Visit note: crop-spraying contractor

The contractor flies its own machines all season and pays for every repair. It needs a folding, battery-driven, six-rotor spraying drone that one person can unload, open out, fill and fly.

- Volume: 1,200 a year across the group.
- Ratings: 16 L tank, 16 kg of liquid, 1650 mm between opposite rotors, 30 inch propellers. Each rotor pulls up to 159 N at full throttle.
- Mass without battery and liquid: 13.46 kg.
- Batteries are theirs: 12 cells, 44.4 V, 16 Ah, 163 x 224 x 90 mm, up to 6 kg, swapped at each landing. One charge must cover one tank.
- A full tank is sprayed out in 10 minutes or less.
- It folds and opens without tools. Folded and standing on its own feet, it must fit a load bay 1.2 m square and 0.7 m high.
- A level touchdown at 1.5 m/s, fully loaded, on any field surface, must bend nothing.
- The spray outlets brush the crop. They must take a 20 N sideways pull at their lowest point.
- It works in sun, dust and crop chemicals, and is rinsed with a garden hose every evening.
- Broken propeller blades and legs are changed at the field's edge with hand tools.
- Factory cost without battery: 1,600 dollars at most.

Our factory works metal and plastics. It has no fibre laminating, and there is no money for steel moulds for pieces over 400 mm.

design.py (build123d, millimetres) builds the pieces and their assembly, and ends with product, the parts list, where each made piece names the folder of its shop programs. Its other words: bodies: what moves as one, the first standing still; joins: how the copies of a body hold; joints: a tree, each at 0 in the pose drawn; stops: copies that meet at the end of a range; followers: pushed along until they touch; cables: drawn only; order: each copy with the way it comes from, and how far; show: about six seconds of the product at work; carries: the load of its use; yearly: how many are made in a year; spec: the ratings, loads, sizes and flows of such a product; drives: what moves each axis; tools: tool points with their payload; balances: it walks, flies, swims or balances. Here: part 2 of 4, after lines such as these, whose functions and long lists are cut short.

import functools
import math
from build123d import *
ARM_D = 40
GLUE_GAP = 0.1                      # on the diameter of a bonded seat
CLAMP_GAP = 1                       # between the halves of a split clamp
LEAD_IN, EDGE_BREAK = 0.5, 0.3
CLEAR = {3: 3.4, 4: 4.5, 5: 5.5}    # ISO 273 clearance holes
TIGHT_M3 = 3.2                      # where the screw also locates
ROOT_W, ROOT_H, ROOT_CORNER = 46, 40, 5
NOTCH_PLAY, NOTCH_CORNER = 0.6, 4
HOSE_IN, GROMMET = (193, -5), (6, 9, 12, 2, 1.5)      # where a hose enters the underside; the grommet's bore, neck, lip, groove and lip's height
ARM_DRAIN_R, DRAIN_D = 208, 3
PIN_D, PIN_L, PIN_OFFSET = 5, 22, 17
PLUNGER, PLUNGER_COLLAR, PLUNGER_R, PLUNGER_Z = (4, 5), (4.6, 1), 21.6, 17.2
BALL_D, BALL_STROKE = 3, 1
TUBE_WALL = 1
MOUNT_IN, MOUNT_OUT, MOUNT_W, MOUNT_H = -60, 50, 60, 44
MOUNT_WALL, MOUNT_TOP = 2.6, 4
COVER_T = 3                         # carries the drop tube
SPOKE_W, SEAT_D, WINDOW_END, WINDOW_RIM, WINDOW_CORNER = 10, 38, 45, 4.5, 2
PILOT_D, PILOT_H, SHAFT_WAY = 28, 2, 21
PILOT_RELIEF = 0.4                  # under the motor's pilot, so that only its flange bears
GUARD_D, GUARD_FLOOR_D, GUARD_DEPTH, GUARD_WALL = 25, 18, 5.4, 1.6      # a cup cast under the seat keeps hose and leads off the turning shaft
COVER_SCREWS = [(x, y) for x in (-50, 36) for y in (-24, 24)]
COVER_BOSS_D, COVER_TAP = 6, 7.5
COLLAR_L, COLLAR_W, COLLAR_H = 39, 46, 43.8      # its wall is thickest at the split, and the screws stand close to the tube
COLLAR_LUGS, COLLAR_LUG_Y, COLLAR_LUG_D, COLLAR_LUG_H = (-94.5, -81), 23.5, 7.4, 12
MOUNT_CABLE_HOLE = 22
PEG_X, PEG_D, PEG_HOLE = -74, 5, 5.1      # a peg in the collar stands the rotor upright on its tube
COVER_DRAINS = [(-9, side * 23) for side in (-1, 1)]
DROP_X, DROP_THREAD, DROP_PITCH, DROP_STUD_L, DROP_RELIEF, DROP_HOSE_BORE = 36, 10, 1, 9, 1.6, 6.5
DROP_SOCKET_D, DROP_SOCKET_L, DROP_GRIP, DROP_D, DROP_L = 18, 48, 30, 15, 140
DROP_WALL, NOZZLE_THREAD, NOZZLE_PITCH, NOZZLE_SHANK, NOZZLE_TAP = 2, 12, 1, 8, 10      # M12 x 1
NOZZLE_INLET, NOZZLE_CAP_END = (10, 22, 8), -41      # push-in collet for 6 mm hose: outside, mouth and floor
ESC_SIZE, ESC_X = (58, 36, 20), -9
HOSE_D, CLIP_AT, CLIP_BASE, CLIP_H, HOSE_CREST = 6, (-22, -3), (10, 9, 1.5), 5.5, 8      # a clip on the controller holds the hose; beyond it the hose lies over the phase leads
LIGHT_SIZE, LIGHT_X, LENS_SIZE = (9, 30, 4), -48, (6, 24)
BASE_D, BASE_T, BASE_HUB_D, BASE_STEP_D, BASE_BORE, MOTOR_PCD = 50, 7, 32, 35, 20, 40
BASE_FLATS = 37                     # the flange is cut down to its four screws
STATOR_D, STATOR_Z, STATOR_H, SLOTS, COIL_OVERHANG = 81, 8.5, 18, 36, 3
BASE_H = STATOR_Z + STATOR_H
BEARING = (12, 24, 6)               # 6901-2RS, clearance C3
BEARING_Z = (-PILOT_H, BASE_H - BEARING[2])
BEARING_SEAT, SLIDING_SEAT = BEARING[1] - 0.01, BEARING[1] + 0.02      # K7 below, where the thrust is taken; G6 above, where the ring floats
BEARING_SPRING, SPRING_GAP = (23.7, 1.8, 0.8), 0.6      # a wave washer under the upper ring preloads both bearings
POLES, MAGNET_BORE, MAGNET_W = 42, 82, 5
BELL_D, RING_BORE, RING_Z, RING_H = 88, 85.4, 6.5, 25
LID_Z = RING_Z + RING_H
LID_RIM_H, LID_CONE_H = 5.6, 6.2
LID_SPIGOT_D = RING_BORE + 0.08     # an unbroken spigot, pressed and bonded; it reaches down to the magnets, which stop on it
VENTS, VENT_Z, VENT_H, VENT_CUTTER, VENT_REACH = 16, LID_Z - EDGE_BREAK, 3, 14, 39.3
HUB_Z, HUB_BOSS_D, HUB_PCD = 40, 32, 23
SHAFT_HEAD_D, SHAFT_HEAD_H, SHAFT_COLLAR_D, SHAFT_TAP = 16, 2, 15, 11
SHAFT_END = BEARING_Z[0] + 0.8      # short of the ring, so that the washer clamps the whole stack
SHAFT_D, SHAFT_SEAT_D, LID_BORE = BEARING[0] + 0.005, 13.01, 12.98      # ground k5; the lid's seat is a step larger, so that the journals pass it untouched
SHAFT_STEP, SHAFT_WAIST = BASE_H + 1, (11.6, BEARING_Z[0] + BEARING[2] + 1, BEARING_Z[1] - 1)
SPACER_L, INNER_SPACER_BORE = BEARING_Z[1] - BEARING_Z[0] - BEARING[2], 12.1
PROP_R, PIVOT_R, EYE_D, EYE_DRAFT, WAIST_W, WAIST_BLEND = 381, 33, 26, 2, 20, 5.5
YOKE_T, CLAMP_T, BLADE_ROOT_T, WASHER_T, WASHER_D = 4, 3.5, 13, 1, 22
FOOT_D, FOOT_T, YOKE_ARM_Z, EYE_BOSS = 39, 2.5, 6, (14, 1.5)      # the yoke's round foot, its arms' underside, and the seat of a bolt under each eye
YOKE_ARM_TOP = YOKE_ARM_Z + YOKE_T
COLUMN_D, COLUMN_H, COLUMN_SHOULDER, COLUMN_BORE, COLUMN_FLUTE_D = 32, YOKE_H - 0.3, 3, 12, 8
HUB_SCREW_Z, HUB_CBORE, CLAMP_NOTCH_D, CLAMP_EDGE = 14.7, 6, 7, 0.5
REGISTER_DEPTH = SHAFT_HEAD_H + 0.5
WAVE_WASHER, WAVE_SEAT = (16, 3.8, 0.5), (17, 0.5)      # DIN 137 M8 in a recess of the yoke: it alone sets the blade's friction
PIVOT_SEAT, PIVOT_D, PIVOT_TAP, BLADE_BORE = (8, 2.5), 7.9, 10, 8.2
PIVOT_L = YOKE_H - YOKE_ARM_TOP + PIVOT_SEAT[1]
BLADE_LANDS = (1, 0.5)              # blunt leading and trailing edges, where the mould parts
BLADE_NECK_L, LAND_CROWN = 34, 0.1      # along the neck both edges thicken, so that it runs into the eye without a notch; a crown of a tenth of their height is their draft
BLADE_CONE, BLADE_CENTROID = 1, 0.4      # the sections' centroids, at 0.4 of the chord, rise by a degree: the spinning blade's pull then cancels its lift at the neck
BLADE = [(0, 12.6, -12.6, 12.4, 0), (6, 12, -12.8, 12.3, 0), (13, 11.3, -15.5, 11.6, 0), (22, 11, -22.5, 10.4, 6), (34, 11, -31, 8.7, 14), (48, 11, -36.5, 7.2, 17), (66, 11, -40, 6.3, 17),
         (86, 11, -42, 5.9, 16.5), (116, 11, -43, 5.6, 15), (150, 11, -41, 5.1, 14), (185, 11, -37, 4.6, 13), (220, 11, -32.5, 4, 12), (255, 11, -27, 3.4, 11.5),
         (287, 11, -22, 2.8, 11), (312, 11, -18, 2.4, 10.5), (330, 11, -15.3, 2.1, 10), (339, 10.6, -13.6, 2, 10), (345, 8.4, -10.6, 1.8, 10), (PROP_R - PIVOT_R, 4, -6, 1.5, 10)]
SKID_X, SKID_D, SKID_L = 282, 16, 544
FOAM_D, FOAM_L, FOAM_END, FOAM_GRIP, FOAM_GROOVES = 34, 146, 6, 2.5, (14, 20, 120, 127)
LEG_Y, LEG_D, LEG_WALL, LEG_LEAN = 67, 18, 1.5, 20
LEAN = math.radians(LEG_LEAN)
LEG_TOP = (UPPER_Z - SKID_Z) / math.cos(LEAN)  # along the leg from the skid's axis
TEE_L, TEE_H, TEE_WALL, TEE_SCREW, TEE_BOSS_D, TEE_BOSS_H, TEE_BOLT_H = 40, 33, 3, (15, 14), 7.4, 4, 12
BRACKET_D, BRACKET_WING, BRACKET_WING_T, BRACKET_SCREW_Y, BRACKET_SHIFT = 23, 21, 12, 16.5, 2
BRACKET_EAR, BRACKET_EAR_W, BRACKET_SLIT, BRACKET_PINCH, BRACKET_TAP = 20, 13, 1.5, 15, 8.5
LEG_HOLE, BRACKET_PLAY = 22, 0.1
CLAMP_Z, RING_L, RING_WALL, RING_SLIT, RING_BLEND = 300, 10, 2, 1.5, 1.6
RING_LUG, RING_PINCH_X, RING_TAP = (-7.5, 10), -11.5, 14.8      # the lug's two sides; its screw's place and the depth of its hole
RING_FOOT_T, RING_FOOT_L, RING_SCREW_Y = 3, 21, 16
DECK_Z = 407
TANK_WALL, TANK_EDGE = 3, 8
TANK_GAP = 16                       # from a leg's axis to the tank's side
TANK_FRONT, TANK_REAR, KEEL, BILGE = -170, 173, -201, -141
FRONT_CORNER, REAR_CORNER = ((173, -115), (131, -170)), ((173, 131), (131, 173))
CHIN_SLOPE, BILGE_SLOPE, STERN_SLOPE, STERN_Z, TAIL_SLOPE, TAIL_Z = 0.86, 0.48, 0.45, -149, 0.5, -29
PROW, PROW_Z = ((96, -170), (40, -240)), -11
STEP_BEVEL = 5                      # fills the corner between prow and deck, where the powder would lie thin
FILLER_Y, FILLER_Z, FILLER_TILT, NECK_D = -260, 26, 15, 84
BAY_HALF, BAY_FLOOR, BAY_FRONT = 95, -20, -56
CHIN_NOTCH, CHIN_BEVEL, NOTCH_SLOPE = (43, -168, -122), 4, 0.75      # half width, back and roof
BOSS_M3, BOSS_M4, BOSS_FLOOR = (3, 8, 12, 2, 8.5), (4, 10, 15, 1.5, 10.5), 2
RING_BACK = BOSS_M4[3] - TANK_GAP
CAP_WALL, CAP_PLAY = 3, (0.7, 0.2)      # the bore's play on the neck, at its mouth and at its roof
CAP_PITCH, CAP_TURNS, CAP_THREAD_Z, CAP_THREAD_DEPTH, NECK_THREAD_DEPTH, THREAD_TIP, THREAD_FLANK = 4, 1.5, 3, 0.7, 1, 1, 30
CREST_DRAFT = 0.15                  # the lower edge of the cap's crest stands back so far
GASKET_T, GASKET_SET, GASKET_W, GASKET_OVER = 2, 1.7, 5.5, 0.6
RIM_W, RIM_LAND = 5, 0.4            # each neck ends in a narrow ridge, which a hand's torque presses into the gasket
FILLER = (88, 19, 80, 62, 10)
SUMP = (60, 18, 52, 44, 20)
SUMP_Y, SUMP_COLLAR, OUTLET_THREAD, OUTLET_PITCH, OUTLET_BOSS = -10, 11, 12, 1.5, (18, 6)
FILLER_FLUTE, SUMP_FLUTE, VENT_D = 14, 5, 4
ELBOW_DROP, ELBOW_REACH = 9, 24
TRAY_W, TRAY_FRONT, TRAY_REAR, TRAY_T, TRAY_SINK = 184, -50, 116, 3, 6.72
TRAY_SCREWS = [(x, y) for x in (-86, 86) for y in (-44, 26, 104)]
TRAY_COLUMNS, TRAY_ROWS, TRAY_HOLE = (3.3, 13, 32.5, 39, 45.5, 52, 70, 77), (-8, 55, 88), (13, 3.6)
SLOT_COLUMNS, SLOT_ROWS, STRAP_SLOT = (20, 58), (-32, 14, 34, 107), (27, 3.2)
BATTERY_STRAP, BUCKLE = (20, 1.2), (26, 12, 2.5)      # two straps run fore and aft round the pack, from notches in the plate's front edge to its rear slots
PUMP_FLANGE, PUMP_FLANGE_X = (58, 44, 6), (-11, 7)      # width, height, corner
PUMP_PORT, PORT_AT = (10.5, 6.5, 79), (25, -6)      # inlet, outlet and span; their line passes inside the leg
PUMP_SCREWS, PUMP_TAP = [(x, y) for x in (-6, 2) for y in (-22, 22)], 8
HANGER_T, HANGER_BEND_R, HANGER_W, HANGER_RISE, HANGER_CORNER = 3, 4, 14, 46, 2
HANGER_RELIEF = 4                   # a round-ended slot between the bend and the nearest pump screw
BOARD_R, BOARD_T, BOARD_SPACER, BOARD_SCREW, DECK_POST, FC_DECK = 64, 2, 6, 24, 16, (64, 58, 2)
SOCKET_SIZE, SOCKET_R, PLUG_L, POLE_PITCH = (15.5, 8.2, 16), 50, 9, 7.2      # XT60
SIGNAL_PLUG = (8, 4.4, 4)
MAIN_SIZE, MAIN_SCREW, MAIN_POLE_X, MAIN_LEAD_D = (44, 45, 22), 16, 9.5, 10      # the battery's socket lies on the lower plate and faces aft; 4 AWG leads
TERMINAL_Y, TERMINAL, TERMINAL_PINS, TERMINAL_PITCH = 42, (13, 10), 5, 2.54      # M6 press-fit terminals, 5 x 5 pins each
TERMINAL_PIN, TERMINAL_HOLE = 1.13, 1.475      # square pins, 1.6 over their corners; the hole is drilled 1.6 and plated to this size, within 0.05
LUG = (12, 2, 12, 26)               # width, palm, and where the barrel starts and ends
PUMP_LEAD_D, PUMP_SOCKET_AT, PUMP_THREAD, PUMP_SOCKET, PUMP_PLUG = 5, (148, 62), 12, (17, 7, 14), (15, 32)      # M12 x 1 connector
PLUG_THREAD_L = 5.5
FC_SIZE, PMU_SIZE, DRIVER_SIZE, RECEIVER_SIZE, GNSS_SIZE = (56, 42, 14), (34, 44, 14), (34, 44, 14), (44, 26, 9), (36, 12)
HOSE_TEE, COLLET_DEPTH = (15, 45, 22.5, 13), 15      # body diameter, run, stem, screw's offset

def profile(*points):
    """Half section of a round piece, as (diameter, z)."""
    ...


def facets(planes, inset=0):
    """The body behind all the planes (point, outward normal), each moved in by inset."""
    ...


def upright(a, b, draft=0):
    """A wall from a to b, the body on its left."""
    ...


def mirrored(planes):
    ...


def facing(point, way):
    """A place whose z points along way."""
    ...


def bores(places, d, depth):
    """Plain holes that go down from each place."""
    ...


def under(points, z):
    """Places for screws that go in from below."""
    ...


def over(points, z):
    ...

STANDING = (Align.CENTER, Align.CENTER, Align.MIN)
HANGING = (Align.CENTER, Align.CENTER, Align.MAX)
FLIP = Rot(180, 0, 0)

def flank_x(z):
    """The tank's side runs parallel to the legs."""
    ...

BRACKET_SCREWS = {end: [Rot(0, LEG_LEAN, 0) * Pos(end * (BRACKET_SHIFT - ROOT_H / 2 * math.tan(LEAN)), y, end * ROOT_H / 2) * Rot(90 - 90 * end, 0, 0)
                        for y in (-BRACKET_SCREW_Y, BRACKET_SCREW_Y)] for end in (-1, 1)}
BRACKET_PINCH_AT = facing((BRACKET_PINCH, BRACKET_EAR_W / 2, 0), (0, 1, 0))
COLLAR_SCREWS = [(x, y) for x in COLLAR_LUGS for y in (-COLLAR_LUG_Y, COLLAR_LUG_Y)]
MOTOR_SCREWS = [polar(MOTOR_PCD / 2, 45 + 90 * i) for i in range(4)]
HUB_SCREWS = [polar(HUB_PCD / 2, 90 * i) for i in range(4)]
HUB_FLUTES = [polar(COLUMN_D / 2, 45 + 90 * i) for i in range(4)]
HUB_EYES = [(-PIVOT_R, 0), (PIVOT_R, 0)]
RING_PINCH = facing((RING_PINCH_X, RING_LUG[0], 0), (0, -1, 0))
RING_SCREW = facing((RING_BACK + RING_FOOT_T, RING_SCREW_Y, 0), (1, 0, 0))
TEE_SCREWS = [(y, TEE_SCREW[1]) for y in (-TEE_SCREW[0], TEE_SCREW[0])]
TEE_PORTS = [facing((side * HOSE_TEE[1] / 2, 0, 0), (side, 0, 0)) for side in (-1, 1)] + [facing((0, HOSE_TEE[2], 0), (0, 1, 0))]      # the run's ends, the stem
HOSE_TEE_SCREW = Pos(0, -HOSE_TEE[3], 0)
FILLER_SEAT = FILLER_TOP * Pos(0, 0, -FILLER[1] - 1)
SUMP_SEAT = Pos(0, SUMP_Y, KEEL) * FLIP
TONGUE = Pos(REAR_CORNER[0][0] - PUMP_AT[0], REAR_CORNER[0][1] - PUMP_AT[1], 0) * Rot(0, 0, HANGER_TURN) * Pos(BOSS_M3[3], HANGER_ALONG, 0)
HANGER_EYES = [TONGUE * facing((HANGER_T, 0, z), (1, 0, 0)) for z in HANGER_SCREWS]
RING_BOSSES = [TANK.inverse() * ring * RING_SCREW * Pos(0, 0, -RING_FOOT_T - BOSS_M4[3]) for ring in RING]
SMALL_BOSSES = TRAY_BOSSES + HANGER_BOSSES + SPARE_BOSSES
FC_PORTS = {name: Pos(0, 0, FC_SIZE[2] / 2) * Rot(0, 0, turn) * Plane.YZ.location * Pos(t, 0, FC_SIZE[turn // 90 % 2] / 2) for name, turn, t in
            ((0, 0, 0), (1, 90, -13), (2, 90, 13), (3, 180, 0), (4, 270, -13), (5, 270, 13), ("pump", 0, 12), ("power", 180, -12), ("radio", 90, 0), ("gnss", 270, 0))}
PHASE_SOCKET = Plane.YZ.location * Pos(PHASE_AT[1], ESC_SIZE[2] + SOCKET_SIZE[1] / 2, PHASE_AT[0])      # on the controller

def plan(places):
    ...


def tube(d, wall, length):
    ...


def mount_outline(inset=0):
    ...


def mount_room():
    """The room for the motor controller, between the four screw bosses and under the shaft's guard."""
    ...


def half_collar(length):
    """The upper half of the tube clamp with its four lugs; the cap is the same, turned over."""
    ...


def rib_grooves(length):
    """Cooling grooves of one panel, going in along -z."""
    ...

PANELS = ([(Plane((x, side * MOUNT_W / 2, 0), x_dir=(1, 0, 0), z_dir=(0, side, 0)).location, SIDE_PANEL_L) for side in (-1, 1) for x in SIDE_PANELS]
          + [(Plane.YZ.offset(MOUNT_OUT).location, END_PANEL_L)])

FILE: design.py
@functools.cache
def mount_casting():
    top, parting = MOUNT_H / 2, CLAMP_GAP / 2
    cup = top - MOUNT_TOP - GUARD_DEPTH + GUARD_WALL
    with BuildPart() as mount:
        waist = Pos(0, 0, parting) * mount_outline()
        extrude(waist, amount=top - parting, taper=1)
        extrude(waist, amount=COVER_T - top - parting, taper=1)
        add(half_collar(COLLAR_L + 1.5))
        with BuildSketch(Plane.XY.offset(ARM_D / 2 + 0.5)):
            with Locations((PEG_X, 0)):
                Circle(PEG_D / 2)
        extrude(amount=-TUBE_WALL - 0.5, taper=3)
        add(mount_room(), mode=Mode.SUBTRACT)
        with BuildSketch(Plane.XY.offset(top)) as windows:      # four windows leave a ring on a cross of spokes
            add(mount_outline(WINDOW_RIM))
            Rectangle(2 * WINDOW_END, MOUNT_W, mode=Mode.INTERSECT)
            Circle(SEAT_D / 2, mode=Mode.SUBTRACT)
            for turn in (45, -45):
                Rectangle(2 * MOUNT_W, SPOKE_W, rotation=turn, mode=Mode.SUBTRACT)
            with Locations(*COVER_SCREWS):
                Circle(COVER_BOSS_D / 2 + 2.5, mode=Mode.SUBTRACT)
            offset(amount=-WINDOW_CORNER, kind=Kind.INTERSECTION)
            offset(amount=WINDOW_CORNER)
        extrude(amount=-MOUNT_TOP - 0.5, taper=4, mode=Mode.SUBTRACT)
        revolve(profile((0, top), (PILOT_D + 0.5, top), (PILOT_D + 0.1, top - PILOT_H - PILOT_RELIEF), (SHAFT_WAY + 0.4, top - PILOT_H - PILOT_RELIEF), (SHAFT_WAY, top - MOUNT_TOP),
                        (GUARD_FLOOR_D - GUARD_WALL, cup), (0, cup)), Axis.Z, mode=Mode.SUBTRACT)
        for place, length in PANELS:
            add(place * rib_grooves(length), mode=Mode.SUBTRACT)
    return mount.part


def make_motor_mount():
    with BuildPart() as mount:
        add(mount_casting())
        add(bores([(x, y, MOUNT_H / 2) for x, y in MOTOR_SCREWS], CLEAR[4], MOUNT_TOP), mode=Mode.SUBTRACT)
        add(bores([(x, y, COLLAR_LUG_H) for x, y in COLLAR_SCREWS], CLEAR[3], COLLAR_LUG_H), mode=Mode.SUBTRACT)
        add(bores([Pos(x, y, COVER_T - MOUNT_H / 2) * FLIP for x, y in COVER_SCREWS], 3, COVER_TAP), mode=Mode.SUBTRACT)      # M3
        add(bores([facing((MOUNT_IN - 1, 0, 0), (-1, 0, 0))], MOUNT_CABLE_HOLE, MOUNT_WALL + 3), mode=Mode.SUBTRACT)
        add(bores([(0, 0, MOUNT_H / 2 - MOUNT_TOP)], DRAIN_D, GUARD_DEPTH), mode=Mode.SUBTRACT)
    return mount.part


def cap_casting():
    with BuildPart() as cap:
        add(half_collar(COLLAR_L))
        split(bisect_by=Plane((MOUNT_IN - 0.5, 0, 0), z_dir=(1, 0, 0.03)), keep=Keep.BOTTOM)
    return cap.part


def make_collar_cap():
    with BuildPart() as cap:
        add(cap_casting())
        add(bores([(x, y, COLLAR_LUG_H) for x, y in COLLAR_SCREWS], 3, COLLAR_LUG_H), mode=Mode.SUBTRACT)      # M3
    return cap.part


def make_mount_cover():
    with BuildPart() as cover:
        with BuildSketch():
            add(mount_outline(0.4))
            with Locations(*COVER_SCREWS):
                Circle(CLEAR[3] / 2, mode=Mode.SUBTRACT)
            with Locations(*COVER_DRAINS):
                Circle(DRAIN_D / 2 + 0.5, mode=Mode.SUBTRACT)
            with Locations((DROP_X, 0)):      # takes the drop socket; one more drain on the front arms
                Circle(DROP_THREAD / 2 + 0.15, mode=Mode.SUBTRACT)
            with Locations((LIGHT_X, 0)):
                SlotOverall(LENS_SIZE[1] + 0.4, LENS_SIZE[0] + 0.4, rotation=90, mode=Mode.SUBTRACT)
        extrude(amount=COVER_T)
    return cover.part


def make_drop_socket():
    bore, c, end = DROP_D + GLUE_GAP, LEAD_IN, -DROP_SOCKET_L
    with BuildPart() as socket:
        revolve(profile((DROP_HOSE_BORE, DROP_STUD_L - c), (DROP_HOSE_BORE + 2 * c, DROP_STUD_L), (DROP_THREAD - 1.2, DROP_STUD_L), (DROP_THREAD, DROP_STUD_L - 0.6), (DROP_THREAD, DROP_RELIEF), (DROP_THREAD - 1.4, DROP_RELIEF),
                        (DROP_THREAD - 1.4, 0), (DROP_SOCKET_D, 0), (DROP_SOCKET_D, end + c), (DROP_SOCKET_D - 2 * c, end), (bore + 0.6, end), (bore, end + 0.3),
                        (bore, end + DROP_GRIP), (DROP_HOSE_BORE, end + DROP_GRIP)), Axis.Z)
    return socket.part


def make_drop_tube():
    with BuildPart() as drop:
        add(tube(DROP_D, DROP_WALL, DROP_L))
        Cylinder(NOZZLE_THREAD / 2, NOZZLE_TAP, align=STANDING, mode=Mode.SUBTRACT)      # M12 x 1
    return drop.part


# ---------------------------------------------------------------- motors and propellers
def make_motor_base():
    """A bearing goes in from each end, against the shoulder between them."""
    hub, c, lower, upper = BASE_HUB_D - 0.05, LEAD_IN, BEARING_Z[0] + BEARING[2], BEARING_Z[1] - SPRING_GAP
    with BuildPart() as base:
        revolve(profile((BEARING_SEAT + 2 * c, -PILOT_H), (PILOT_D - 0.6, -PILOT_H), (PILOT_D, 0.3 - PILOT_H), (PILOT_D, 0), (BASE_D - 2 * c, 0), (BASE_D, c), (BASE_D, BASE_T - c),
                        (BASE_D - 2 * c, BASE_T), (BASE_STEP_D, BASE_T), (BASE_STEP_D, STATOR_Z), (hub, STATOR_Z), (hub, BASE_H - c), (hub - 2 * c, BASE_H),
                        (SLIDING_SEAT + 2 * c, BASE_H), (SLIDING_SEAT, BASE_H - c), (SLIDING_SEAT, upper), (BASE_BORE, upper), (BASE_BORE, lower), (BEARING_SEAT, lower),
                        (BEARING_SEAT, c - PILOT_H)), Axis.Z)
        Box(BASE_FLATS, BASE_FLATS, 2 * BASE_H, mode=Mode.INTERSECT)
        add(bores([(x, y, BASE_T) for x, y in MOTOR_SCREWS], 4, BASE_T), mode=Mode.SUBTRACT)      # M4
    return base.part


def make_inner_spacer():
    """Between the inner rings, so that the shaft's screw doesn't clamp through the balls."""
    bore, c = INNER_SPACER_BORE, EDGE_BREAK
    with BuildPart() as spacer:
        revolve(profile((bore + 2 * c, 0), (SHAFT_COLLAR_D, 0), (SHAFT_COLLAR_D, SPACER_L), (bore + 2 * c, SPACER_L), (bore, SPACER_L - c), (bore, c)), Axis.Z)
    return spacer.part


def make_motor_shaft():
    c, top, head, (waist, lower, upper) = LEAD_IN, HUB_Z + SHAFT_HEAD_H, SHAFT_HEAD_D - 0.05, SHAFT_WAIST
    with BuildPart() as shaft:
        revolve(profile((5, SHAFT_END), (SHAFT_D - 2 * c, SHAFT_END), (SHAFT_D, SHAFT_END + c), (SHAFT_D, lower), (waist, lower), (waist, upper), (SHAFT_D, upper),
                        (SHAFT_D, SHAFT_STEP), (SHAFT_SEAT_D, SHAFT_STEP + c), (SHAFT_SEAT_D, HUB_Z), (head, HUB_Z), (head, top - c), (head - 2 * c, top), (0, top),
                        (0, SHAFT_END + SHAFT_TAP), (5, SHAFT_END + SHAFT_TAP)), Axis.Z)      # M5
    return shaft.part


def make_bell_lid():
    c, ceiling, crown = LEAD_IN, LID_Z + VENT_H, LID_Z + LID_CONE_H
    with BuildPart() as lid:
        revolve(profile((LID_BORE, BASE_H), (SHAFT_COLLAR_D, BASE_H), (SHAFT_COLLAR_D, ceiling), (MAGNET_BORE, ceiling), (MAGNET_BORE, BASE_H), (LID_SPIGOT_D - 2 * EDGE_BREAK, BASE_H),
                        (LID_SPIGOT_D, BASE_H + EDGE_BREAK), (LID_SPIGOT_D, LID_Z), (BELL_D, LID_Z), (BELL_D, LID_Z + LID_RIM_H - 1), (BELL_D - 2, LID_Z + LID_RIM_H),
                        (HUB_BOSS_D, crown), (HUB_BOSS_D, HUB_Z - c), (HUB_BOSS_D - 2 * c, HUB_Z), (LID_BORE + 2 * c, HUB_Z), (LID_BORE, HUB_Z - c)), Axis.Z)
        with Locations((0, 0, VENT_Z)):      # vents above the spigot
            with PolarLocations(VENT_REACH + VENT_CUTTER / 2, VENTS):
                Cylinder(VENT_CUTTER / 2, VENT_H, align=STANDING, mode=Mode.SUBTRACT)
        add(bores([(x, y, HUB_Z) for x, y in HUB_SCREWS], 3, HUB_Z - ceiling), mode=Mode.SUBTRACT)      # M3
    return lid.part


def make_flux_ring():
    with BuildPart() as ring:
        revolve(profile((RING_BORE, 0), (BELL_D - 0.6, 0), (BELL_D, 0.3), (BELL_D, RING_H), (RING_BORE + 0.6, RING_H), (RING_BORE, RING_H - 0.3)), Axis.Z)
    return ring.part


def hub_outline():
    """Two eyes on a waist."""
    with BuildSketch() as outline:
        Rectangle(2 * PIVOT_R, WAIST_W)
        with Locations(*HUB_EYES):
            Circle(EYE_D / 2)
        fillet([v for v in outline.vertices() if abs(abs(v.Y) - WAIST_W / 2) < 0.01], WAIST_BLEND)
    return outline.sketch


def yoke_outline(arms=True):
    """The fluted column, with or without its arms."""
    with BuildSketch() as outline:
        Circle(COLUMN_D / 2)
        if arms:
            add(hub_outline())
        with Locations(*HUB_FLUTES):
            Circle(COLUMN_FLUTE_D / 2, mode=Mode.SUBTRACT)
    return outline.sketch


def make_hub_yoke():
    shoulder = COLUMN_H - COLUMN_SHOULDER
    with BuildPart() as yoke:
        Cylinder(FOOT_D / 2, FOOT_T, align=STANDING)
        with BuildSketch():
            add(yoke_outline())
            Circle(FOOT_D / 2, mode=Mode.INTERSECT)
        extrude(amount=YOKE_ARM_Z)
        with BuildSketch(Plane.XY.offset(YOKE_ARM_Z)):
            add(yoke_outline())
        extrude(amount=YOKE_T)
        extrude(yoke_outline(arms=False), amount=COLUMN_H)
        revolve(profile((COLUMN_D + 2, shoulder - 1), (COLUMN_D + 2, COLUMN_H), (COLUMN_D - 2 * COLUMN_SHOULDER, COLUMN_H)), Axis.Z, mode=Mode.SUBTRACT)
        with Locations(*over(HUB_EYES, YOKE_ARM_Z)):
            Cylinder(EYE_BOSS[0] / 2, EYE_BOSS[1], align=HANGING)
        Cylinder(COLUMN_BORE / 2, COLUMN_H, align=STANDING, mode=Mode.SUBTRACT)
        Cylinder(SHAFT_HEAD_D / 2, REGISTER_DEPTH, align=STANDING, mode=Mode.SUBTRACT)      # centres on the shaft's head
        with Locations(*over(HUB_SCREWS, COLUMN_H)):
            CounterBoreHole(TIGHT_M3 / 2, HUB_CBORE / 2, COLUMN_H - HUB_SCREW_Z)
        add(bores(over(HUB_FLUTES, FOOT_T), CLEAR[3], FOOT_T), mode=Mode.SUBTRACT)      # for motors with the larger screw circle
        for d, depth in (WAVE_SEAT, PIVOT_SEAT, (CLEAR[4], YOKE_T + EYE_BOSS[1])):
            add(bores(over(HUB_EYES, YOKE_ARM_TOP), d, depth), mode=Mode.SUBTRACT)
    return yoke.part


def clamp_outline():
    """A notch in each side lets the key down to a screw of the hub."""
    with BuildSketch() as outline:
        add(hub_outline())
        with Locations(*HUB_SCREWS[1::2]):
            Circle(CLAMP_NOTCH_D / 2, mode=Mode.SUBTRACT)
    return outline.sketch


def make_hub_clamp():
    """Its eyes are plain on top; under each stands a blade's pin, tapped blind."""
    with BuildPart() as clamp:
        extrude(clamp_outline(), amount=CLAMP_T)
        chamfer(clamp.edges().group_by(Axis.Z)[-1], CLAMP_EDGE)
        with Locations(*HUB_EYES):
            Cylinder(PIVOT_D / 2, PIVOT_L, align=HANGING)
        chamfer(clamp.edges().group_by(Axis.Z)[0], LEAD_IN)
        add(bores(under(HUB_EYES, -PIVOT_L), 4, PIVOT_TAP), mode=Mode.SUBTRACT)      # M4
        add(bores(over(HUB_SCREWS[::2], CLAMP_T), HUB_CBORE, CLAMP_T), mode=Mode.SUBTRACT)      # the other two screws' heads pass through
    return clamp.part


def blade_edges(row):
    """The middles of a section's leading and trailing edge, as (y, z)."""
    x, lead, trail, _, pitch = row
    centroid, rise = lead + BLADE_CENTROID * (trail - lead), max(x - EYE_D / 2, 0) * math.tan(math.radians(BLADE_CONE))
    return [(y, rise + (y - centroid) * math.tan(math.radians(pitch))) for y in (lead, trail)]


def blade_section(row):
    """An aerofoil, thickest well forward, so that its mass lies near its lift; toward the root it turns symmetric."""
    edges = (y0, z0), (y1, z1) = blade_edges(row)
    above, blunt = 0.5 + 0.3 * min(row[4] / 10, 1), max(1 - row[0] / BLADE_NECK_L, 0)
    nose, tail = (land + blunt * (row[3] - land) for land in BLADE_LANDS)
    y0, y1 = y0 - LAND_CROWN * nose, y1 + LAND_CROWN * tail
    shape = [(0, 0), (0.05, 0.52), (0.14, 0.86), (0.28, 1), (0.5, 0.8), (0.75, 0.42), (1, 0)]
    skins = [[(y0 + (y1 - y0) * u, z0 + (z1 - z0) * u + side * ((nose + (tail - nose) * u) / 2 + share * h * (row[3] - (nose + tail) / 2))) for u, h in shape]
             for side, share in ((1, above), (-1, 1 - above))]
    with BuildSketch(Plane.YZ.offset(row[0])) as section:
        with BuildLine():
            for skin in skins:
                add(Edge.make_spline([Vector(p) for p in skin], parameters=[u for u, _ in shape]))
            for end in (0, -1):
                ThreePointArc(skins[0][end], edges[end], skins[1][end])
        make_face()
    return section.sketch


@functools.cache
def make_ccw_blade():
    with BuildPart() as blade:
        loft([blade_section(row) for row in BLADE])
        face_d, face_z = EYE_D - BLADE_ROOT_T * math.tan(math.radians(EYE_DRAFT)), BLADE_ROOT_T / 2
        revolve(profile((0, -face_z), (face_d, -face_z), (EYE_D, 0), (face_d, face_z), (0, face_z)), Axis.Z)
        Cylinder(BLADE_BORE / 2, BLADE_ROOT_T, mode=Mode.SUBTRACT)
    return blade.part


def make_cw_blade():
    with BuildPart() as blade:
        add(make_ccw_blade())
        mirror(about=Plane.XZ, mode=Mode.REPLACE)
    return blade.part


# ---------------------------------------------------------------- landing gear
def make_leg():
    with BuildPart() as leg:
        add(Pos(0, 0, SKID_D / 2) * tube(LEG_D, LEG_WALL, LEG_TOP))
        split(bisect_by=Plane((0, 0, LEG_TOP), z_dir=(math.sin(LEAN), 0, math.cos(LEAN))), keep=Keep.BOTTOM)      # butts under the upper plate
    return leg.part

def make_skid():
    with BuildPart() as skid:
        add(tube(SKID_D, LEG_WALL, SKID_L))
        with Locations(*[(0, 0, SKID_L / 2 + y) for y in (-LEG_Y, LEG_Y)]):
            Cylinder(TIGHT_M3 / 2, SKID_D + 2, rotation=(0, 90, 0), mode=Mode.SUBTRACT)
    return skid.part


def bracket_section():
    with BuildSketch() as section:
        Circle(BRACKET_D / 2)
        RectangleRounded(BRACKET_WING_T, 2 * BRACKET_WING, 3)
        with Locations((BRACKET_EAR / 2, 0)):
            RectangleRounded(BRACKET_EAR, BRACKET_EAR_W, 1)
        Circle((LEG_D + BRACKET_PLAY) / 2, mode=Mode.SUBTRACT)
    return section.sketch


def make_leg_bracket():
    """A slit clamp that stands between the plates at the leg's lean."""
    with BuildPart() as bracket:
        extrude(bracket_section(), amount=ROOT_H, both=True)
        Box(3 * ROOT_H, 3 * ROOT_H, ROOT_H, rotation=(0, LEG_LEAN, 0), mode=Mode.INTERSECT)
        Box(BRACKET_EAR + 1, BRACKET_SLIT, 2 * ROOT_H, align=(Align.MIN, Align.CENTER, Align.CENTER), mode=Mode.SUBTRACT)
        add(bores(BRACKET_SCREWS[-1] + BRACKET_SCREWS[1], 4, BRACKET_TAP), mode=Mode.SUBTRACT)      # M4
        add(bores([BRACKET_PINCH_AT], CLEAR[4], BRACKET_EAR_W / 2), mode=Mode.SUBTRACT)
        add(bores([BRACKET_PINCH_AT], 4, BRACKET_EAR_W), mode=Mode.SUBTRACT)      # M4
    return bracket.part


def tee_bores():
    with BuildPart() as tubes:
        Cylinder(SKID_D / 2, 4 * TEE_L, rotation=(0, 90, 0))
        with BuildSketch(Plane.XZ.offset(-SKID_D / 4)):
            Circle(LEG_D / 2)
        extrude(amount=-3 * TEE_H)
    return tubes.part


def make_tee_half():
    """Half a tee, lying on its split: the skid runs along x, the leg along +y."""
    skid_r, leg_r = SKID_D / 2 + TEE_WALL, LEG_D / 2 + TEE_WALL
    with BuildPart() as tee:
        Cylinder(skid_r, TEE_L + 2, rotation=(0, 90, 0))
        with BuildSketch(Plane.XZ):
            Circle(leg_r)
        extrude(amount=-TEE_H - 1)
        Sphere(leg_r - 0.5)
        with BuildSketch():     # gussets
            Polygon((-TEE_L / 2, 0), (TEE_L / 2, 0), (TEE_L / 2, TEE_SCREW[1] + 1), (leg_r - 1, TEE_H - 2), (1 - leg_r, TEE_H - 2), (-TEE_L / 2, TEE_SCREW[1] + 1), align=None)
        extrude(amount=CLAMP_GAP / 2 + TEE_WALL - 0.5, taper=2)
        with BuildSketch():
            with Locations(*TEE_SCREWS):
                Circle(TEE_BOSS_D / 2)
        extrude(amount=TEE_BOSS_H, taper=2)
        with BuildSketch():     # seat of the bolt through the skid
            Circle(TEE_BOSS_D / 2)
        extrude(amount=TEE_BOLT_H, taper=2)
        with BuildSketch():     # drafted ends
            with Locations((0, TEE_H)):
                Rectangle(TEE_L - 0.2, 2 * TEE_H, align=(Align.CENTER, Align.MAX))
        extrude(amount=2 * leg_r, taper=1.5, mode=Mode.INTERSECT)
        split(bisect_by=Plane.XY.offset(CLAMP_GAP / 2), keep=Keep.TOP)
        add(tee_bores(), mode=Mode.SUBTRACT)
        add(bores([(x, y, TEE_BOSS_H) for x, y in TEE_SCREWS], CLEAR[3], TEE_BOSS_H), mode=Mode.SUBTRACT)
        add(bores([(0, 0, TEE_BOLT_H)], CLEAR[3], TEE_BOLT_H), mode=Mode.SUBTRACT)
    return tee.part


def make_foam_sleeve():
    """Open at z = 0, closed at the skid's end."""
    bore = SKID_D - FOAM_GRIP
    grooves = [p for z in FOAM_GROOVES for p in ((FOAM_D, z - 1.5), (FOAM_D - 2, z), (FOAM_D, z + 1.5))]
    with BuildPart() as sleeve:
        revolve(profile((bore, 0), (FOAM_D - 4, 0), (FOAM_D, 2), *grooves, (FOAM_D, FOAM_L - 2), (FOAM_D - 4, FOAM_L), (0, FOAM_L), (0, FOAM_L - FOAM_END), (bore, FOAM_L - FOAM_END)), Axis.Z)
    return sleeve.part


def ring_outline():
    with BuildSketch() as outline:
        Circle(LEG_D / 2 + RING_WALL)
        with Locations((0, RING_LUG[0])):
            Rectangle(-RING_BACK, RING_LUG[1] - RING_LUG[0], align=(Align.MAX, Align.MIN))
        with Locations((RING_BACK, 0)):
            Rectangle(RING_FOOT_T, RING_FOOT_L, align=(Align.MIN, Align.MIN))
        fillet([v for v in outline.vertices() if round(v.Y, 1) in RING_LUG and v.X > RING_BACK + RING_FOOT_T / 2], RING_BLEND)
    return outline.sketch


def make_tank_clamp():
    """A screw through the slit lug draws the ring shut on the leg; another holds the foot on a boss of the tank."""
    with BuildPart() as clamp:
        extrude(ring_outline(), amount=RING_L / 2, both=True)
        Hole((LEG_D + BRACKET_PLAY) / 2)
        chamfer(clamp.edges(Select.LAST).filter_by(GeomType.CIRCLE), LEAD_IN)
        Box(TANK_GAP, RING_SLIT, RING_L, align=(Align.MAX, Align.CENTER, Align.CENTER), mode=Mode.SUBTRACT)
        add(bores([RING_PINCH], TIGHT_M3, -RING_LUG[0]), mode=Mode.SUBTRACT)
        add(bores([RING_PINCH], 3, RING_TAP), mode=Mode.SUBTRACT)      # M3
        add(bores([RING_SCREW], CLEAR[4], RING_FOOT_T), mode=Mode.SUBTRACT)
    return clamp.part


# ---------------------------------------------------------------- tank and spray
@functools.cache
def tank_core():
    """The tank's facets, one edge radius under its skin."""
    inset = TANK_EDGE
    chin = ((0, TANK_FRONT, BILGE), (0, -CHIN_SLOPE, -1))
    bilge_x = flank_x(DECK_Z + BILGE)
    side = [((bilge_x, 0, BILGE), (math.cos(LEAN), 0, math.sin(LEAN))), ((bilge_x, 0, BILGE), (BILGE_SLOPE, 0, -1)), upright(*FRONT_CORNER[::-1]), upright(*REAR_CORNER)]
    ends = [((0, 0, 0), (0, 0, 1)), ((0, 0, KEEL), (0, 0, -1)), ((0, TANK_FRONT, 0), (0, -1, 0)), ((0, TANK_REAR, 0), (0, 1, 0)), chin,
            ((0, TANK_REAR, STERN_Z), (0, STERN_SLOPE, -1)), ((0, TANK_REAR, TAIL_Z), (0, TAIL_SLOPE, 1))]
    cheek = [upright(*PROW[::-1]), ((PROW[0][0] + 14, 0, 0), (1, 0, 0))]
    prow = [chin, ((0, 0, PROW_Z), (0, 0, 1)), ((0, TANK_FRONT + 50, 0), (0, 1, 0)), ((0, FILLER_Y, PROW_Z), (0, -1, -math.tan(math.radians(FILLER_TILT))))]
    step = [chin, ((0, TANK_FRONT - STEP_BEVEL, PROW_Z), (0, -1, 1)), ends[0], prow[2]]
    bay = [((BAY_HALF, 0, BAY_FLOOR), (1, 0, -0.6))]
    corner = (CHIN_NOTCH[0] - CHIN_BEVEL, *CHIN_NOTCH[1:])
    notch = [((CHIN_NOTCH[0], 0, CHIN_NOTCH[2]), (1, 0, 0.1)), (corner, (1, 0, 1.1)), (corner, (1, 0.8, 0.7))]
    with BuildPart() as neck:
        with Locations(FILLER_SEAT * Pos(0, 0, -inset)):
            Cylinder(NECK_D / 2 - inset, 2 * NECK_D, align=HANGING)
        add(facets([chin], inset), mode=Mode.INTERSECT)
    with BuildPart() as core:
        add(facets(side + mirrored(side) + ends, inset))
        for planes in (prow, step):
            add(facets(cheek + mirrored(cheek) + planes, inset))
        add(neck.part)
        add(facets(bay + mirrored(bay) + [((0, 0, BAY_FLOOR), (0, 0, -1)), ((0, BAY_FRONT, BAY_FLOOR), (0, -1, -1.5))], -inset), mode=Mode.SUBTRACT)
        add(facets(notch + mirrored(notch) + [((0, 0, CHIN_NOTCH[2]), (0, 0, 1)), ((0, *CHIN_NOTCH[1:]), (0, 1, NOTCH_SLOPE))], -inset), mode=Mode.SUBTRACT)
    return core.part


@functools.cache
def tank_form(depth):
    """The tank as a solid, so deep under its skin."""
    with BuildPart() as form:
        add(tank_core())
        offset(amount=TANK_EDGE - depth)
    return form.part


def make_tank():
    with BuildPart() as tank:
        add(tank_form(0))
        add(tank_form(TANK_WALL), mode=Mode.SUBTRACT)
        for seats, d in (([FILLER_SEAT], FILLER[3]), ([SUMP_SEAT], SUMP[3]), (RING_BOSSES, BOSS_M4[1]), (SMALL_BOSSES, BOSS_M3[1])):
            add(bores([seat * Pos(0, 0, 1) for seat in seats], d, TANK_WALL + 2), mode=Mode.SUBTRACT)
    return tank.part


def neck_height(sizes, collar):
    return collar + sizes[1] + 1 - CAP_WALL - GASKET_SET


def neck_ridge(sizes, collar):
    """The rim's section, from the thread over the ridge to the bore."""
    top, flank = neck_height(sizes, collar), (RIM_W - RIM_LAND) / 2
    return [(sizes[2], top - flank), (sizes[2] - 2 * flank, top), (sizes[2] - 2 * (flank + RIM_LAND), top), (sizes[2] - 2 * RIM_W, top - flank)]


def thread_turns(d, z, depth, turns, draft=0):
    """The half turns of a right-hand ridge or groove that reaches so deep under a diameter; its middle starts on +x, at a height."""
    outside, flank = 0.6, math.tan(math.radians(THREAD_FLANK))
    with BuildSketch(Plane.XZ) as section:
        Polygon(*[(d / 2 - depth + r, z + side * (THREAD_TIP / 2 + flank * r)) for r, side in ((draft, -1), (depth + outside, -1), (depth + outside, 1), (0, 1))], align=None)
    with BuildLine() as path:
        Helix(CAP_PITCH, CAP_PITCH / 2, d / 2, center=(0, 0, z))
    with BuildPart() as half:
        sweep(section.sketch, path.line, is_frenet=True)
    return [Pos(0, 0, CAP_PITCH * k / 2) * Rot(0, 0, 180 * k) * half.part for k in range(round(2 * turns))]


def groove_start(collar):
    """Where the neck's groove crosses +x, one turn under the cap's thread; their upper flanks bear."""
    return collar + 1 + CAP_THREAD_Z - CAP_PITCH - (NECK_THREAD_DEPTH - CAP_THREAD_DEPTH) * math.tan(math.radians(THREAD_FLANK))


def tank_neck(sizes, collar):
    """A threaded neck that is spin-welded into the tank."""
    thread, spigot = sizes[2], sizes[3] - 0.1
    root = thread - 3 * NECK_THREAD_DEPTH
    with BuildPart() as neck:
        revolve(profile((spigot - 6, -TANK_WALL), (spigot - 1, -TANK_WALL), (spigot, 0.5 - TANK_WALL), (spigot, 0), (root, 0), (root, collar + 3), (thread, collar + 3),
                        *neck_ridge(sizes, collar), (thread - 2 * RIM_W, 3), (spigot - 6, 3)), Axis.Z)
        for groove in thread_turns(thread, groove_start(collar), NECK_THREAD_DEPTH, CAP_TURNS + 2.5):
            add(groove, mode=Mode.SUBTRACT)
    return neck.part


def make_filler_neck():
    return tank_neck(FILLER, 0)


def make_sump_neck():
    return tank_neck(SUMP, SUMP_COLLAR)


def screw_cap(sizes, flute_d):
    """A fluted cap with a moulded thread, its top at z = 0."""
    d, height, thread, _, flutes = sizes
    with BuildPart() as cap:
        with BuildSketch(Plane.XY.offset(-height)):
            Circle(d / 2)
            with PolarLocations(d / 2 + flute_d / 2 - 1.6, flutes, start_angle=-90):
                Circle(flute_d / 2, mode=Mode.SUBTRACT)
        extrude(amount=height, taper=1)
        revolve(profile((0, -height), (thread + CAP_PLAY[0], -height), (thread + CAP_PLAY[1], -CAP_WALL), (0, -CAP_WALL)), Axis.Z, mode=Mode.SUBTRACT)
        for ridge in thread_turns(thread, CAP_THREAD_Z - height, CAP_THREAD_DEPTH, CAP_TURNS, CREST_DRAFT):
            add(ridge)
    return cap.part


def make_filler_cap():
    with BuildPart() as cap:
        add(screw_cap(FILLER, FILLER_FLUTE))
        Cylinder(VENT_D / 2, CAP_WALL, align=HANGING, mode=Mode.SUBTRACT)
    return cap.part


def sump_cap_moulding():
    with BuildPart() as cap:
        add(screw_cap(SUMP, SUMP_FLUTE))
        with BuildSketch():
            Circle(OUTLET_BOSS[0] / 2)
        extrude(amount=OUTLET_BOSS[1], taper=2)
        with BuildSketch(Plane.XY.offset(-CAP_WALL)):
            Circle((OUTLET_THREAD - OUTLET_PITCH) / 2)
        extrude(amount=CAP_WALL + OUTLET_BOSS[1], taper=0.5, mode=Mode.SUBTRACT)
    return cap.part


def make_sump_cap():
    with BuildPart() as cap:
        add(sump_cap_moulding())
        Hole(OUTLET_THREAD / 2)      # M12 x 1.5
    return cap.part


def gasket(sizes):
    """It is pressed in behind the thread and stays in the cap."""
    return tube(sizes[2] + GASKET_OVER, GASKET_W, GASKET_T)


def make_filler_gasket():
    return gasket(FILLER)


def make_sump_gasket():
    return gasket(SUMP)


def make_battery_plate():
    with BuildPart() as plate:
        with BuildSketch():
            with Locations((0, (TRAY_FRONT + TRAY_REAR) / 2)):
                RectangleRounded(TRAY_W, TRAY_REAR - TRAY_FRONT, 4)
            with Locations(*[(side * x, y) for side in (-1, 1) for x in TRAY_COLUMNS for y in TRAY_ROWS]):
                SlotOverall(*TRAY_HOLE, rotation=90, mode=Mode.SUBTRACT)
            with Locations(*[(side * x, y) for side in (-1, 1) for x in SLOT_COLUMNS for y in SLOT_ROWS]):      # for battery straps of up to 25 mm
                SlotOverall(*STRAP_SLOT, mode=Mode.SUBTRACT)
            with Locations(*[(side * SLOT_COLUMNS[-1], TRAY_FRONT) for side in (-1, 1)]):
                SlotOverall(*STRAP_SLOT, mode=Mode.SUBTRACT)
        extrude(amount=TRAY_T)
        with Locations(*over(TRAY_SCREWS, TRAY_T)):      # ISO 10642 M3: the pack lies flat
            CounterSinkHole(CLEAR[3] / 2, TRAY_SINK / 2, counter_sink_angle=90)
    return plate.part


def hanger_sole():
    """The pump's flange, and a lobe that runs under the tank's corner to the tongue's bend."""
    (start, end), half = PUMP_FLANGE_X, PUMP_FLANGE[0] / 2
    with BuildSketch() as sole:
        with Locations((start, 0)):
            RectangleRounded(end - start, 2 * half, HANGER_CORNER, align=(Align.MIN, Align.CENTER))
        near, far, knee = plan(TONGUE * Pos(x, y, 0) for x, y in
                               ((-HANGER_BEND_R, -HANGER_W / 2 - HANGER_RELIEF), (-HANGER_BEND_R, HANGER_W / 2), (-HANGER_BEND_R - HANGER_T, HANGER_W / 2)))
        Polygon((start + HANGER_CORNER, half - HANGER_W), near, far, knee, (knee[0], half - HANGER_W), (start, half - 2 * HANGER_W), align=None)
        with Locations(TONGUE * Pos(-HANGER_BEND_R, -(HANGER_W + HANGER_RELIEF) / 2, 0)):      # relief beside the bend
            Rectangle(HANGER_W, HANGER_RELIEF, align=(Align.MIN, Align.CENTER), mode=Mode.SUBTRACT)
            Circle(HANGER_RELIEF / 2, mode=Mode.SUBTRACT)
    return sole.sketch


def make_pump_hanger():
    with BuildPart() as hanger:
        extrude(hanger_sole(), amount=HANGER_T)
        with BuildSketch(Plane(TONGUE * Plane.XZ.location)):
            with Locations((-HANGER_BEND_R, HANGER_BEND_R + HANGER_T)):
                Circle(HANGER_BEND_R + HANGER_T)
                Circle(HANGER_BEND_R, mode=Mode.SUBTRACT)
                Rectangle(HANGER_W, HANGER_W, align=(Align.MIN, Align.MAX), mode=Mode.INTERSECT)
            with Locations((0, HANGER_RISE)):
                Rectangle(HANGER_T, HANGER_RISE - HANGER_BEND_R - HANGER_T, align=(Align.MIN, Align.MAX))
        extrude(amount=HANGER_W / 2, both=True)
        fillet(hanger.edges().group_by(Axis.Z)[-1].sort_by(SortBy.LENGTH)[:2], HANGER_CORNER)
        add(bores(HANGER_EYES + over(PUMP_SCREWS, HANGER_T), CLEAR[3], HANGER_T), mode=Mode.SUBTRACT)
    return hanger.part


# ---------------------------------------------------------------- bought parts
def hex_socket(across, top, depth):
    with BuildPart() as key:
        with BuildSketch(Plane.XY.offset(top)):
            RegularPolygon(across / 2, 6, major_radius=False)
        extrude(amount=-depth)
    return key.part


def make_screw(standard, d, length):
    head = {"ISO4762": lambda D={3: 5.5, 4: 7}.get(d): [(D, 0), (D, 0.9 * d), (0.9 * D, d), (0, d)],
            "ISO7380": lambda: [(1.9 * d, 0), (1.9 * d, 0.08 * d), (1.6 * d, 0.28 * d), (0.8 * d, 0.55 * d), (0, 0.55 * d)],
            "ISO10642": lambda: [(2.24 * d, 0), (0, 0)], "ISO4026": lambda: [(0, 0)]}[standard]()
    neck = -0.62 * d if standard == "ISO10642" else 0
    with BuildPart() as screw:
        revolve(profile((0, -length), (0.77 * d, -length), (d, 0.12 * d - length), (d, neck), *head), Axis.Z)
        key = {"ISO4762": 0.8, "ISO4026": 0.5}.get(standard, 0.62) * d
        add(hex_socket(key, head[-1][1], 0.4 * d), mode=Mode.SUBTRACT)
    return screw.part


def make_nut(d, across, height, dome=0):
    with BuildPart() as nut:
        with BuildSketch():
            RegularPolygon(across / 2, 6, major_radius=False)
        extrude(amount=height)
        if dome:
            Cylinder(0.45 * across, height + dome, align=STANDING)
        Cylinder(d / 2, height + dome, align=STANDING, mode=Mode.SUBTRACT)
    return nut.part


def make_fold_pin():
    with BuildPart() as pin:
        Cylinder(PIN_D / 2, PIN_L, align=STANDING)
        chamfer(pin.edges().filter_by(GeomType.CIRCLE), 0.5)
    return pin.part


def make_plunger():
    """Its rim is rolled over the ball; the spring under the ball isn't drawn"""
    (d, length), (collar, collar_h), bore = PLUNGER, PLUNGER_COLLAR, BALL_D + 0.06
    rim = 2 * math.sqrt(BALL_STROKE * (BALL_D - BALL_STROKE))
    with BuildPart() as plunger:
        revolve(profile((0, -length), (d - 2 * EDGE_BREAK, -length), (d, EDGE_BREAK - length), (d, -collar_h), (collar, -collar_h), (collar, 0), (rim, 0), (bore, -EDGE_BREAK),
                        (bore, -BALL_D), (0, -BALL_D)), Axis.Z)
    return plunger.part


def make_plunger_ball():
    with BuildPart() as ball:
        Sphere(BALL_D / 2)
    return ball.part


def make_hose_clip():
    """The hose snaps in from above and runs along x."""
    length, _, base = CLIP_BASE
    with BuildPart() as clip:
        with BuildSketch(Plane.YZ):
            with Locations((0, CLIP_H)):
                Circle(HOSE_D / 2 + 1.2)
                Rectangle(HOSE_D / 2, CLIP_H - base, align=(Align.CENTER, Align.MAX))
                Circle(HOSE_D / 2, mode=Mode.SUBTRACT)
                Rectangle(0.75 * HOSE_D, HOSE_D, align=(Align.CENTER, Align.MIN), mode=Mode.SUBTRACT)
        extrude(amount=length / 2 - 1, both=True)
        Box(*CLIP_BASE, align=STANDING)
    return clip.part


def make_battery_strap():
    """Stowed: drawn tight round the empty plate, with the rest of its length folded back through the buckle. The folds are drawn as one layer"""
    width, t = BATTERY_STRAP
    front, rear = TRAY_FRONT + STRAP_SLOT[1] / 2, SLOT_ROWS[-1] - STRAP_SLOT[1] / 2
    with BuildPart() as strap:
        with BuildSketch(Plane.YZ):
            with Locations(((front + rear) / 2, TRAY_T / 2)):
                RectangleRounded(rear - front + 2 * t, TRAY_T + 2 * t, t)
                Rectangle(rear - front, TRAY_T, mode=Mode.SUBTRACT)
            with Locations((rear - BUCKLE[1], TRAY_T + t)):
                Rectangle(rear - front - 2 * BUCKLE[1], 2 * t, align=(Align.MAX, Align.MIN))
        extrude(amount=width / 2, both=True)
        with BuildSketch(Plane.XY.offset(TRAY_T + t)):
            with Locations((0, rear - BUCKLE[1])):
                RectangleRounded(*BUCKLE[:2], 3)
                Rectangle(width, BUCKLE[1] / 2, mode=Mode.SUBTRACT)
        extrude(amount=BUCKLE[2])
    return strap.part


def make_bearing_ring(outer):
    bore, d, width = BEARING
    return tube(d, (d - 16.2) / 2, width) if outer else tube(15.8, (15.8 - bore) / 2, width)


def make_stator():
    """36 wound teeth on a yoke."""
    yoke_r, shoe = 26, 1.5
    with BuildPart() as stator:
        with BuildSketch():
            Circle(STATOR_D / 2)
            with PolarLocations(STATOR_D / 2, SLOTS, start_angle=180 / SLOTS):
                Rectangle(2 * shoe + 1, 1.8, mode=Mode.SUBTRACT)
            Circle(BASE_HUB_D / 2, mode=Mode.SUBTRACT)
            with PolarLocations((yoke_r + BASE_HUB_D / 2) / 2 + 0.5, 12):
                Circle(2.5, mode=Mode.SUBTRACT)
        extrude(amount=STATOR_H)
        with BuildSketch(Plane.XY.offset(-COIL_OVERHANG)):      # coil ends
            with PolarLocations(0, SLOTS):
                Polygon((yoke_r, -1.9), (STATOR_D / 2 - 2.5, -2.9), (STATOR_D / 2 - 2.5, 2.9), (yoke_r, 1.9), align=None)
        extrude(amount=STATOR_H + 2 * COIL_OVERHANG)
    return stator.part


def make_magnet_ring():
    """42 magnets on their carrier strip."""
    outside = RING_BORE - 0.05
    with BuildPart() as magnets:
        with BuildSketch():
            Circle(outside / 2)
            Circle(MAGNET_BORE / 2, mode=Mode.SUBTRACT)
            with PolarLocations(MAGNET_BORE / 2, POLES):
                Rectangle(2.4, math.pi * MAGNET_BORE / POLES - MAGNET_W, mode=Mode.SUBTRACT)
        extrude(amount=STATOR_H)
    return magnets.part


def make_case(size, corner=3):
    """A potted or boxed electronic unit."""
    with BuildPart() as case:
        with BuildSketch():
            RectangleRounded(size[0], size[1], corner)
        extrude(amount=size[2])
        chamfer(case.edges().group_by(Axis.Z)[-1], 0.8)
    return case.part


def make_motor_controller():
    with BuildPart() as controller:
        add(make_case(ESC_SIZE))
        add(PHASE_SOCKET * make_plug(SOCKET_SIZE, pocket=7))
    return controller.part


def make_flight_controller():
    with BuildPart() as controller:
        add(make_case(FC_SIZE))
        for port in FC_PORTS.values():
            add(port * make_plug(SIGNAL_PLUG, tongue=4, grip=0), mode=Mode.SUBTRACT)
    return controller.part


def make_gnss():
    with BuildPart() as puck:
        Cylinder(GNSS_SIZE[0] / 2, GNSS_SIZE[1], align=STANDING)
        fillet(puck.edges().sort_by(Axis.Z)[-1], 3)
    return puck.part


def make_light():
    with BuildPart() as light:
        Box(*LIGHT_SIZE, align=STANDING)
        with BuildSketch():
            SlotOverall(*LENS_SIZE[::-1], rotation=90)
        extrude(amount=-COVER_T - 0.5)
    return light.part


def make_plug(size, tongue=None, pocket=None, grip=0.02):
    """A plug's or socket's housing along z, keyed by two bevels, with a tongue under it or a pocket in its top."""
    def keyed(inset):
        with BuildSketch() as outline:
            Rectangle(size[0] - 2 * inset, size[1] - 2 * inset)
            chamfer(outline.vertices().group_by(Axis.X)[-1], size[1] / 4 - inset / 2)
        return outline.sketch
    with BuildPart() as plug:
        extrude(keyed(0), amount=size[2])
        if tongue:
            extrude(keyed(0.9 - grip), amount=-tongue)
        if pocket:
            extrude(Pos(0, 0, size[2]) * keyed(0.9), amount=-pocket, mode=Mode.SUBTRACT)
    return plug.part


def make_grommet():
    bore, neck, lip, groove, height = GROMMET
    with BuildPart() as grommet:
        revolve(profile((bore, -height), (lip, -height), (lip, 0), (neck, 0), (neck, groove), (lip, groove), (lip, groove + height), (bore, groove + height)), Axis.Z)
    return grommet.part


def make_main_socket():
    width, length, height = MAIN_SIZE
    with BuildPart() as socket:
        with BuildSketch(Plane.XZ):
            RectangleRounded(width, height, NOTCH_CORNER, align=(Align.CENTER, Align.MIN))
        extrude(amount=length / 2, both=True)
        add(bores([facing((x, length / 2, height / 2), (0, 1, 0)) for x in (-MAIN_POLE_X, MAIN_POLE_X)], 15, 16), mode=Mode.SUBTRACT)
        add(bores(under([(-MAIN_SCREW, 0), (MAIN_SCREW, 0)], 0), 3, 8), mode=Mode.SUBTRACT)      # M3
    return socket.part


def make_main_terminal():
    """The corners of its square pins cut into the holes' plating."""
    side, height = TERMINAL
    with BuildPart() as terminal:
        Box(side, side, height, align=STANDING)
        with GridLocations(TERMINAL_PITCH, TERMINAL_PITCH, TERMINAL_PINS, TERMINAL_PINS):
            Box(TERMINAL_PIN, TERMINAL_PIN, BOARD_T + 1, align=HANGING)
        add(bores([(0, 0, height)], 6, height - 0.5), mode=Mode.SUBTRACT)      # M6
    return terminal.part


def make_main_lug():
    width, palm, neck, end = LUG
    with BuildPart() as lug:
        with BuildSketch():
            with Locations((0, neck / 2)):
                SlotCenterToCenter(neck, width, rotation=90)
            Circle(3.2, mode=Mode.SUBTRACT)
        extrude(amount=palm)
        with Locations(facing((0, neck, MAIN_LEAD_D / 2), (0, 1, 0))):
            Cylinder(MAIN_LEAD_D / 2 + 0.1, end - neck, align=STANDING)
    return lug.part


def make_pump_socket():
    """Its flange seals on top of the plate; nut and plug go on its thread underneath."""
    flange, height, shank = PUMP_SOCKET
    with BuildPart() as socket:
        revolve(profile((0, -shank), (PUMP_THREAD, -shank), (PUMP_THREAD, 0), (flange, 0), (flange, 3), (PUMP_THREAD, 3), (PUMP_THREAD, height), (0, height)), Axis.Z)
    return socket.part


def make_pump_plug():
    d, length = PUMP_PLUG
    with BuildPart() as plug:
        revolve(profile((0, 0), (PUMP_THREAD, 0), (PUMP_THREAD, PLUG_THREAD_L), (d, PLUG_THREAD_L), (d, -8), (d - 2, -9), (d - 3, 8 - length), (PUMP_LEAD_D + 2, -length), (0, -length)), Axis.Z)
    return plug.part


def make_tank_boss(sizes):
    """Its flange is welded to the tank's skin, at z = 0; the brass insert inside it isn't drawn apart"""
    thread, body, flange, height, depth = sizes
    floor, c = height - depth, LEAD_IN
    with BuildPart() as boss:
        revolve(profile((thread, height), (flange - 2 * c, height), (flange, height - c), (flange, 0), (body - GLUE_GAP, 0), (body - GLUE_GAP, floor - BOSS_FLOOR + 2 * c),
                        (body - 4 * c, floor - BOSS_FLOOR), (0, floor - BOSS_FLOOR), (0, floor), (thread, floor)), Axis.Z)
    return boss.part


def make_nozzle():
    """The hose is drawn out of the drop tube and locked in the collet, where it swivels while the shank is screwed in. Under the collar come the anti-drip valve and the winged cap."""
    collet, mouth, floor = NOZZLE_INLET
    with BuildPart() as nozzle:
        revolve(profile((4, floor), (6, floor), (6, mouth), (collet, mouth), (collet, NOZZLE_SHANK), (NOZZLE_THREAD, NOZZLE_SHANK), (NOZZLE_THREAD, 0), (20, 0), (20, -3), (16, -3),
                        (16, -21), (13, -23), (13, -26), (19, -27), (21, -29), (21, -38), (17, NOZZLE_CAP_END), (4, NOZZLE_CAP_END)), Axis.Z)
        with Locations(facing((0, -3, -14), (0, -1, 0))):
            Cylinder(6.5, 8, align=STANDING)
            with Locations((0, 0, 7)):
                Cylinder(9, 11, align=STANDING)
                with PolarLocations(9.6, 10):
                    Cylinder(1.4, 11, align=STANDING, mode=Mode.SUBTRACT)
        with BuildSketch(Plane.XY.offset(-38)):
            SlotOverall(29, 4)
            Circle(8, mode=Mode.SUBTRACT)
        extrude(amount=9)
    return nozzle.part


def make_fan_tip():
    """It turns under the nozzle's cap, which then locks it; the fan spreads along x."""
    with BuildPart() as tip:
        revolve(profile((4, 0), (11, 0), (10, -4), (6, -6), (1.2, -6), (1.2, -2)), Axis.Z)
        with Locations((0, 0, -6)):
            Box(12, 1, 3, mode=Mode.SUBTRACT)
    return tip.part


def make_hose_tee(*hoses):
    """A collet for each port's hose. The lug is as thick as the body, so that the tee lies on either face."""
    d, run, stem, screw = HOSE_TEE
    with BuildPart() as tee:
        Cylinder(d / 2 - 0.2, run, rotation=(0, 90, 0))
        Cylinder(d / 2 - 0.4, stem, rotation=(-90, 0, 0), align=STANDING)
        with Locations((0, -screw / 2, 0)):
            Box(8, screw + 8, d)
        for port, hose in zip(TEE_PORTS, hoses):
            add(bores([port], hose, COLLET_DEPTH), mode=Mode.SUBTRACT)
        Cylinder(2.5, run, rotation=(0, 90, 0), mode=Mode.SUBTRACT)
        Cylinder(2.4, stem, rotation=(-90, 0, 0), align=STANDING, mode=Mode.SUBTRACT)
        with Locations(HOSE_TEE_SCREW):
            Cylinder(1.6, d, mode=Mode.SUBTRACT)
    return tee.part


def make_outlet_elbow():
    with BuildPart() as elbow:
        Cylinder(OUTLET_THREAD / 2, CAP_WALL + OUTLET_BOSS[1], align=HANGING)
        Cylinder(8.5, 3, align=STANDING)
        Cylinder(6.5, ELBOW_DROP + 6, align=STANDING)
        with Locations(facing((0, 0, ELBOW_DROP), (1, 0, 0))):
            Cylinder(PUMP_PORT[0] / 2, ELBOW_REACH, align=STANDING)
            Cylinder(3.4, ELBOW_REACH, align=STANDING, mode=Mode.SUBTRACT)
        with Locations((0, 0, ELBOW_DROP + 3.8)):
            Cylinder(3.6, 30, align=HANGING, mode=Mode.SUBTRACT)
    return elbow.part


def make_vent_valve():
    """Lets air in as the tank empties, and no liquid out."""
    with BuildPart() as valve:
        revolve(profile((2.2, 0), (VENT_D + 0.3, 0), (VENT_D + 0.3, -CAP_WALL), (8, -CAP_WALL), (8, -4), (4.6, -4), (1, -11), (0, -11), (0, -10), (2.2, -5)), Axis.Z)
    return valve.part


def make_strainer():
    """Its rim is caught between the neck's step and the cap."""
    d, top = SUMP[3] - 6.3, neck_height(SUMP, SUMP_COLLAR) + GASKET_SET - 0.2
    with BuildPart() as strainer:
        revolve(profile((d + 2.6, top), (d + 2.6, 3), (d, 3), (d, -TANK_WALL), (d - 6, -20), (0, -20), (0, -19), (d - 8, -19), (d - 2, -TANK_WALL), (d - 2, 4), (d + 1.4, 4),
                        (d + 1.4, top)), Axis.Z)
        with Locations((0, 0, -10.5)):
            with PolarLocations(d / 2 - 2, 16):
                Box(8, 3, 14, mode=Mode.SUBTRACT)
    return strainer.part
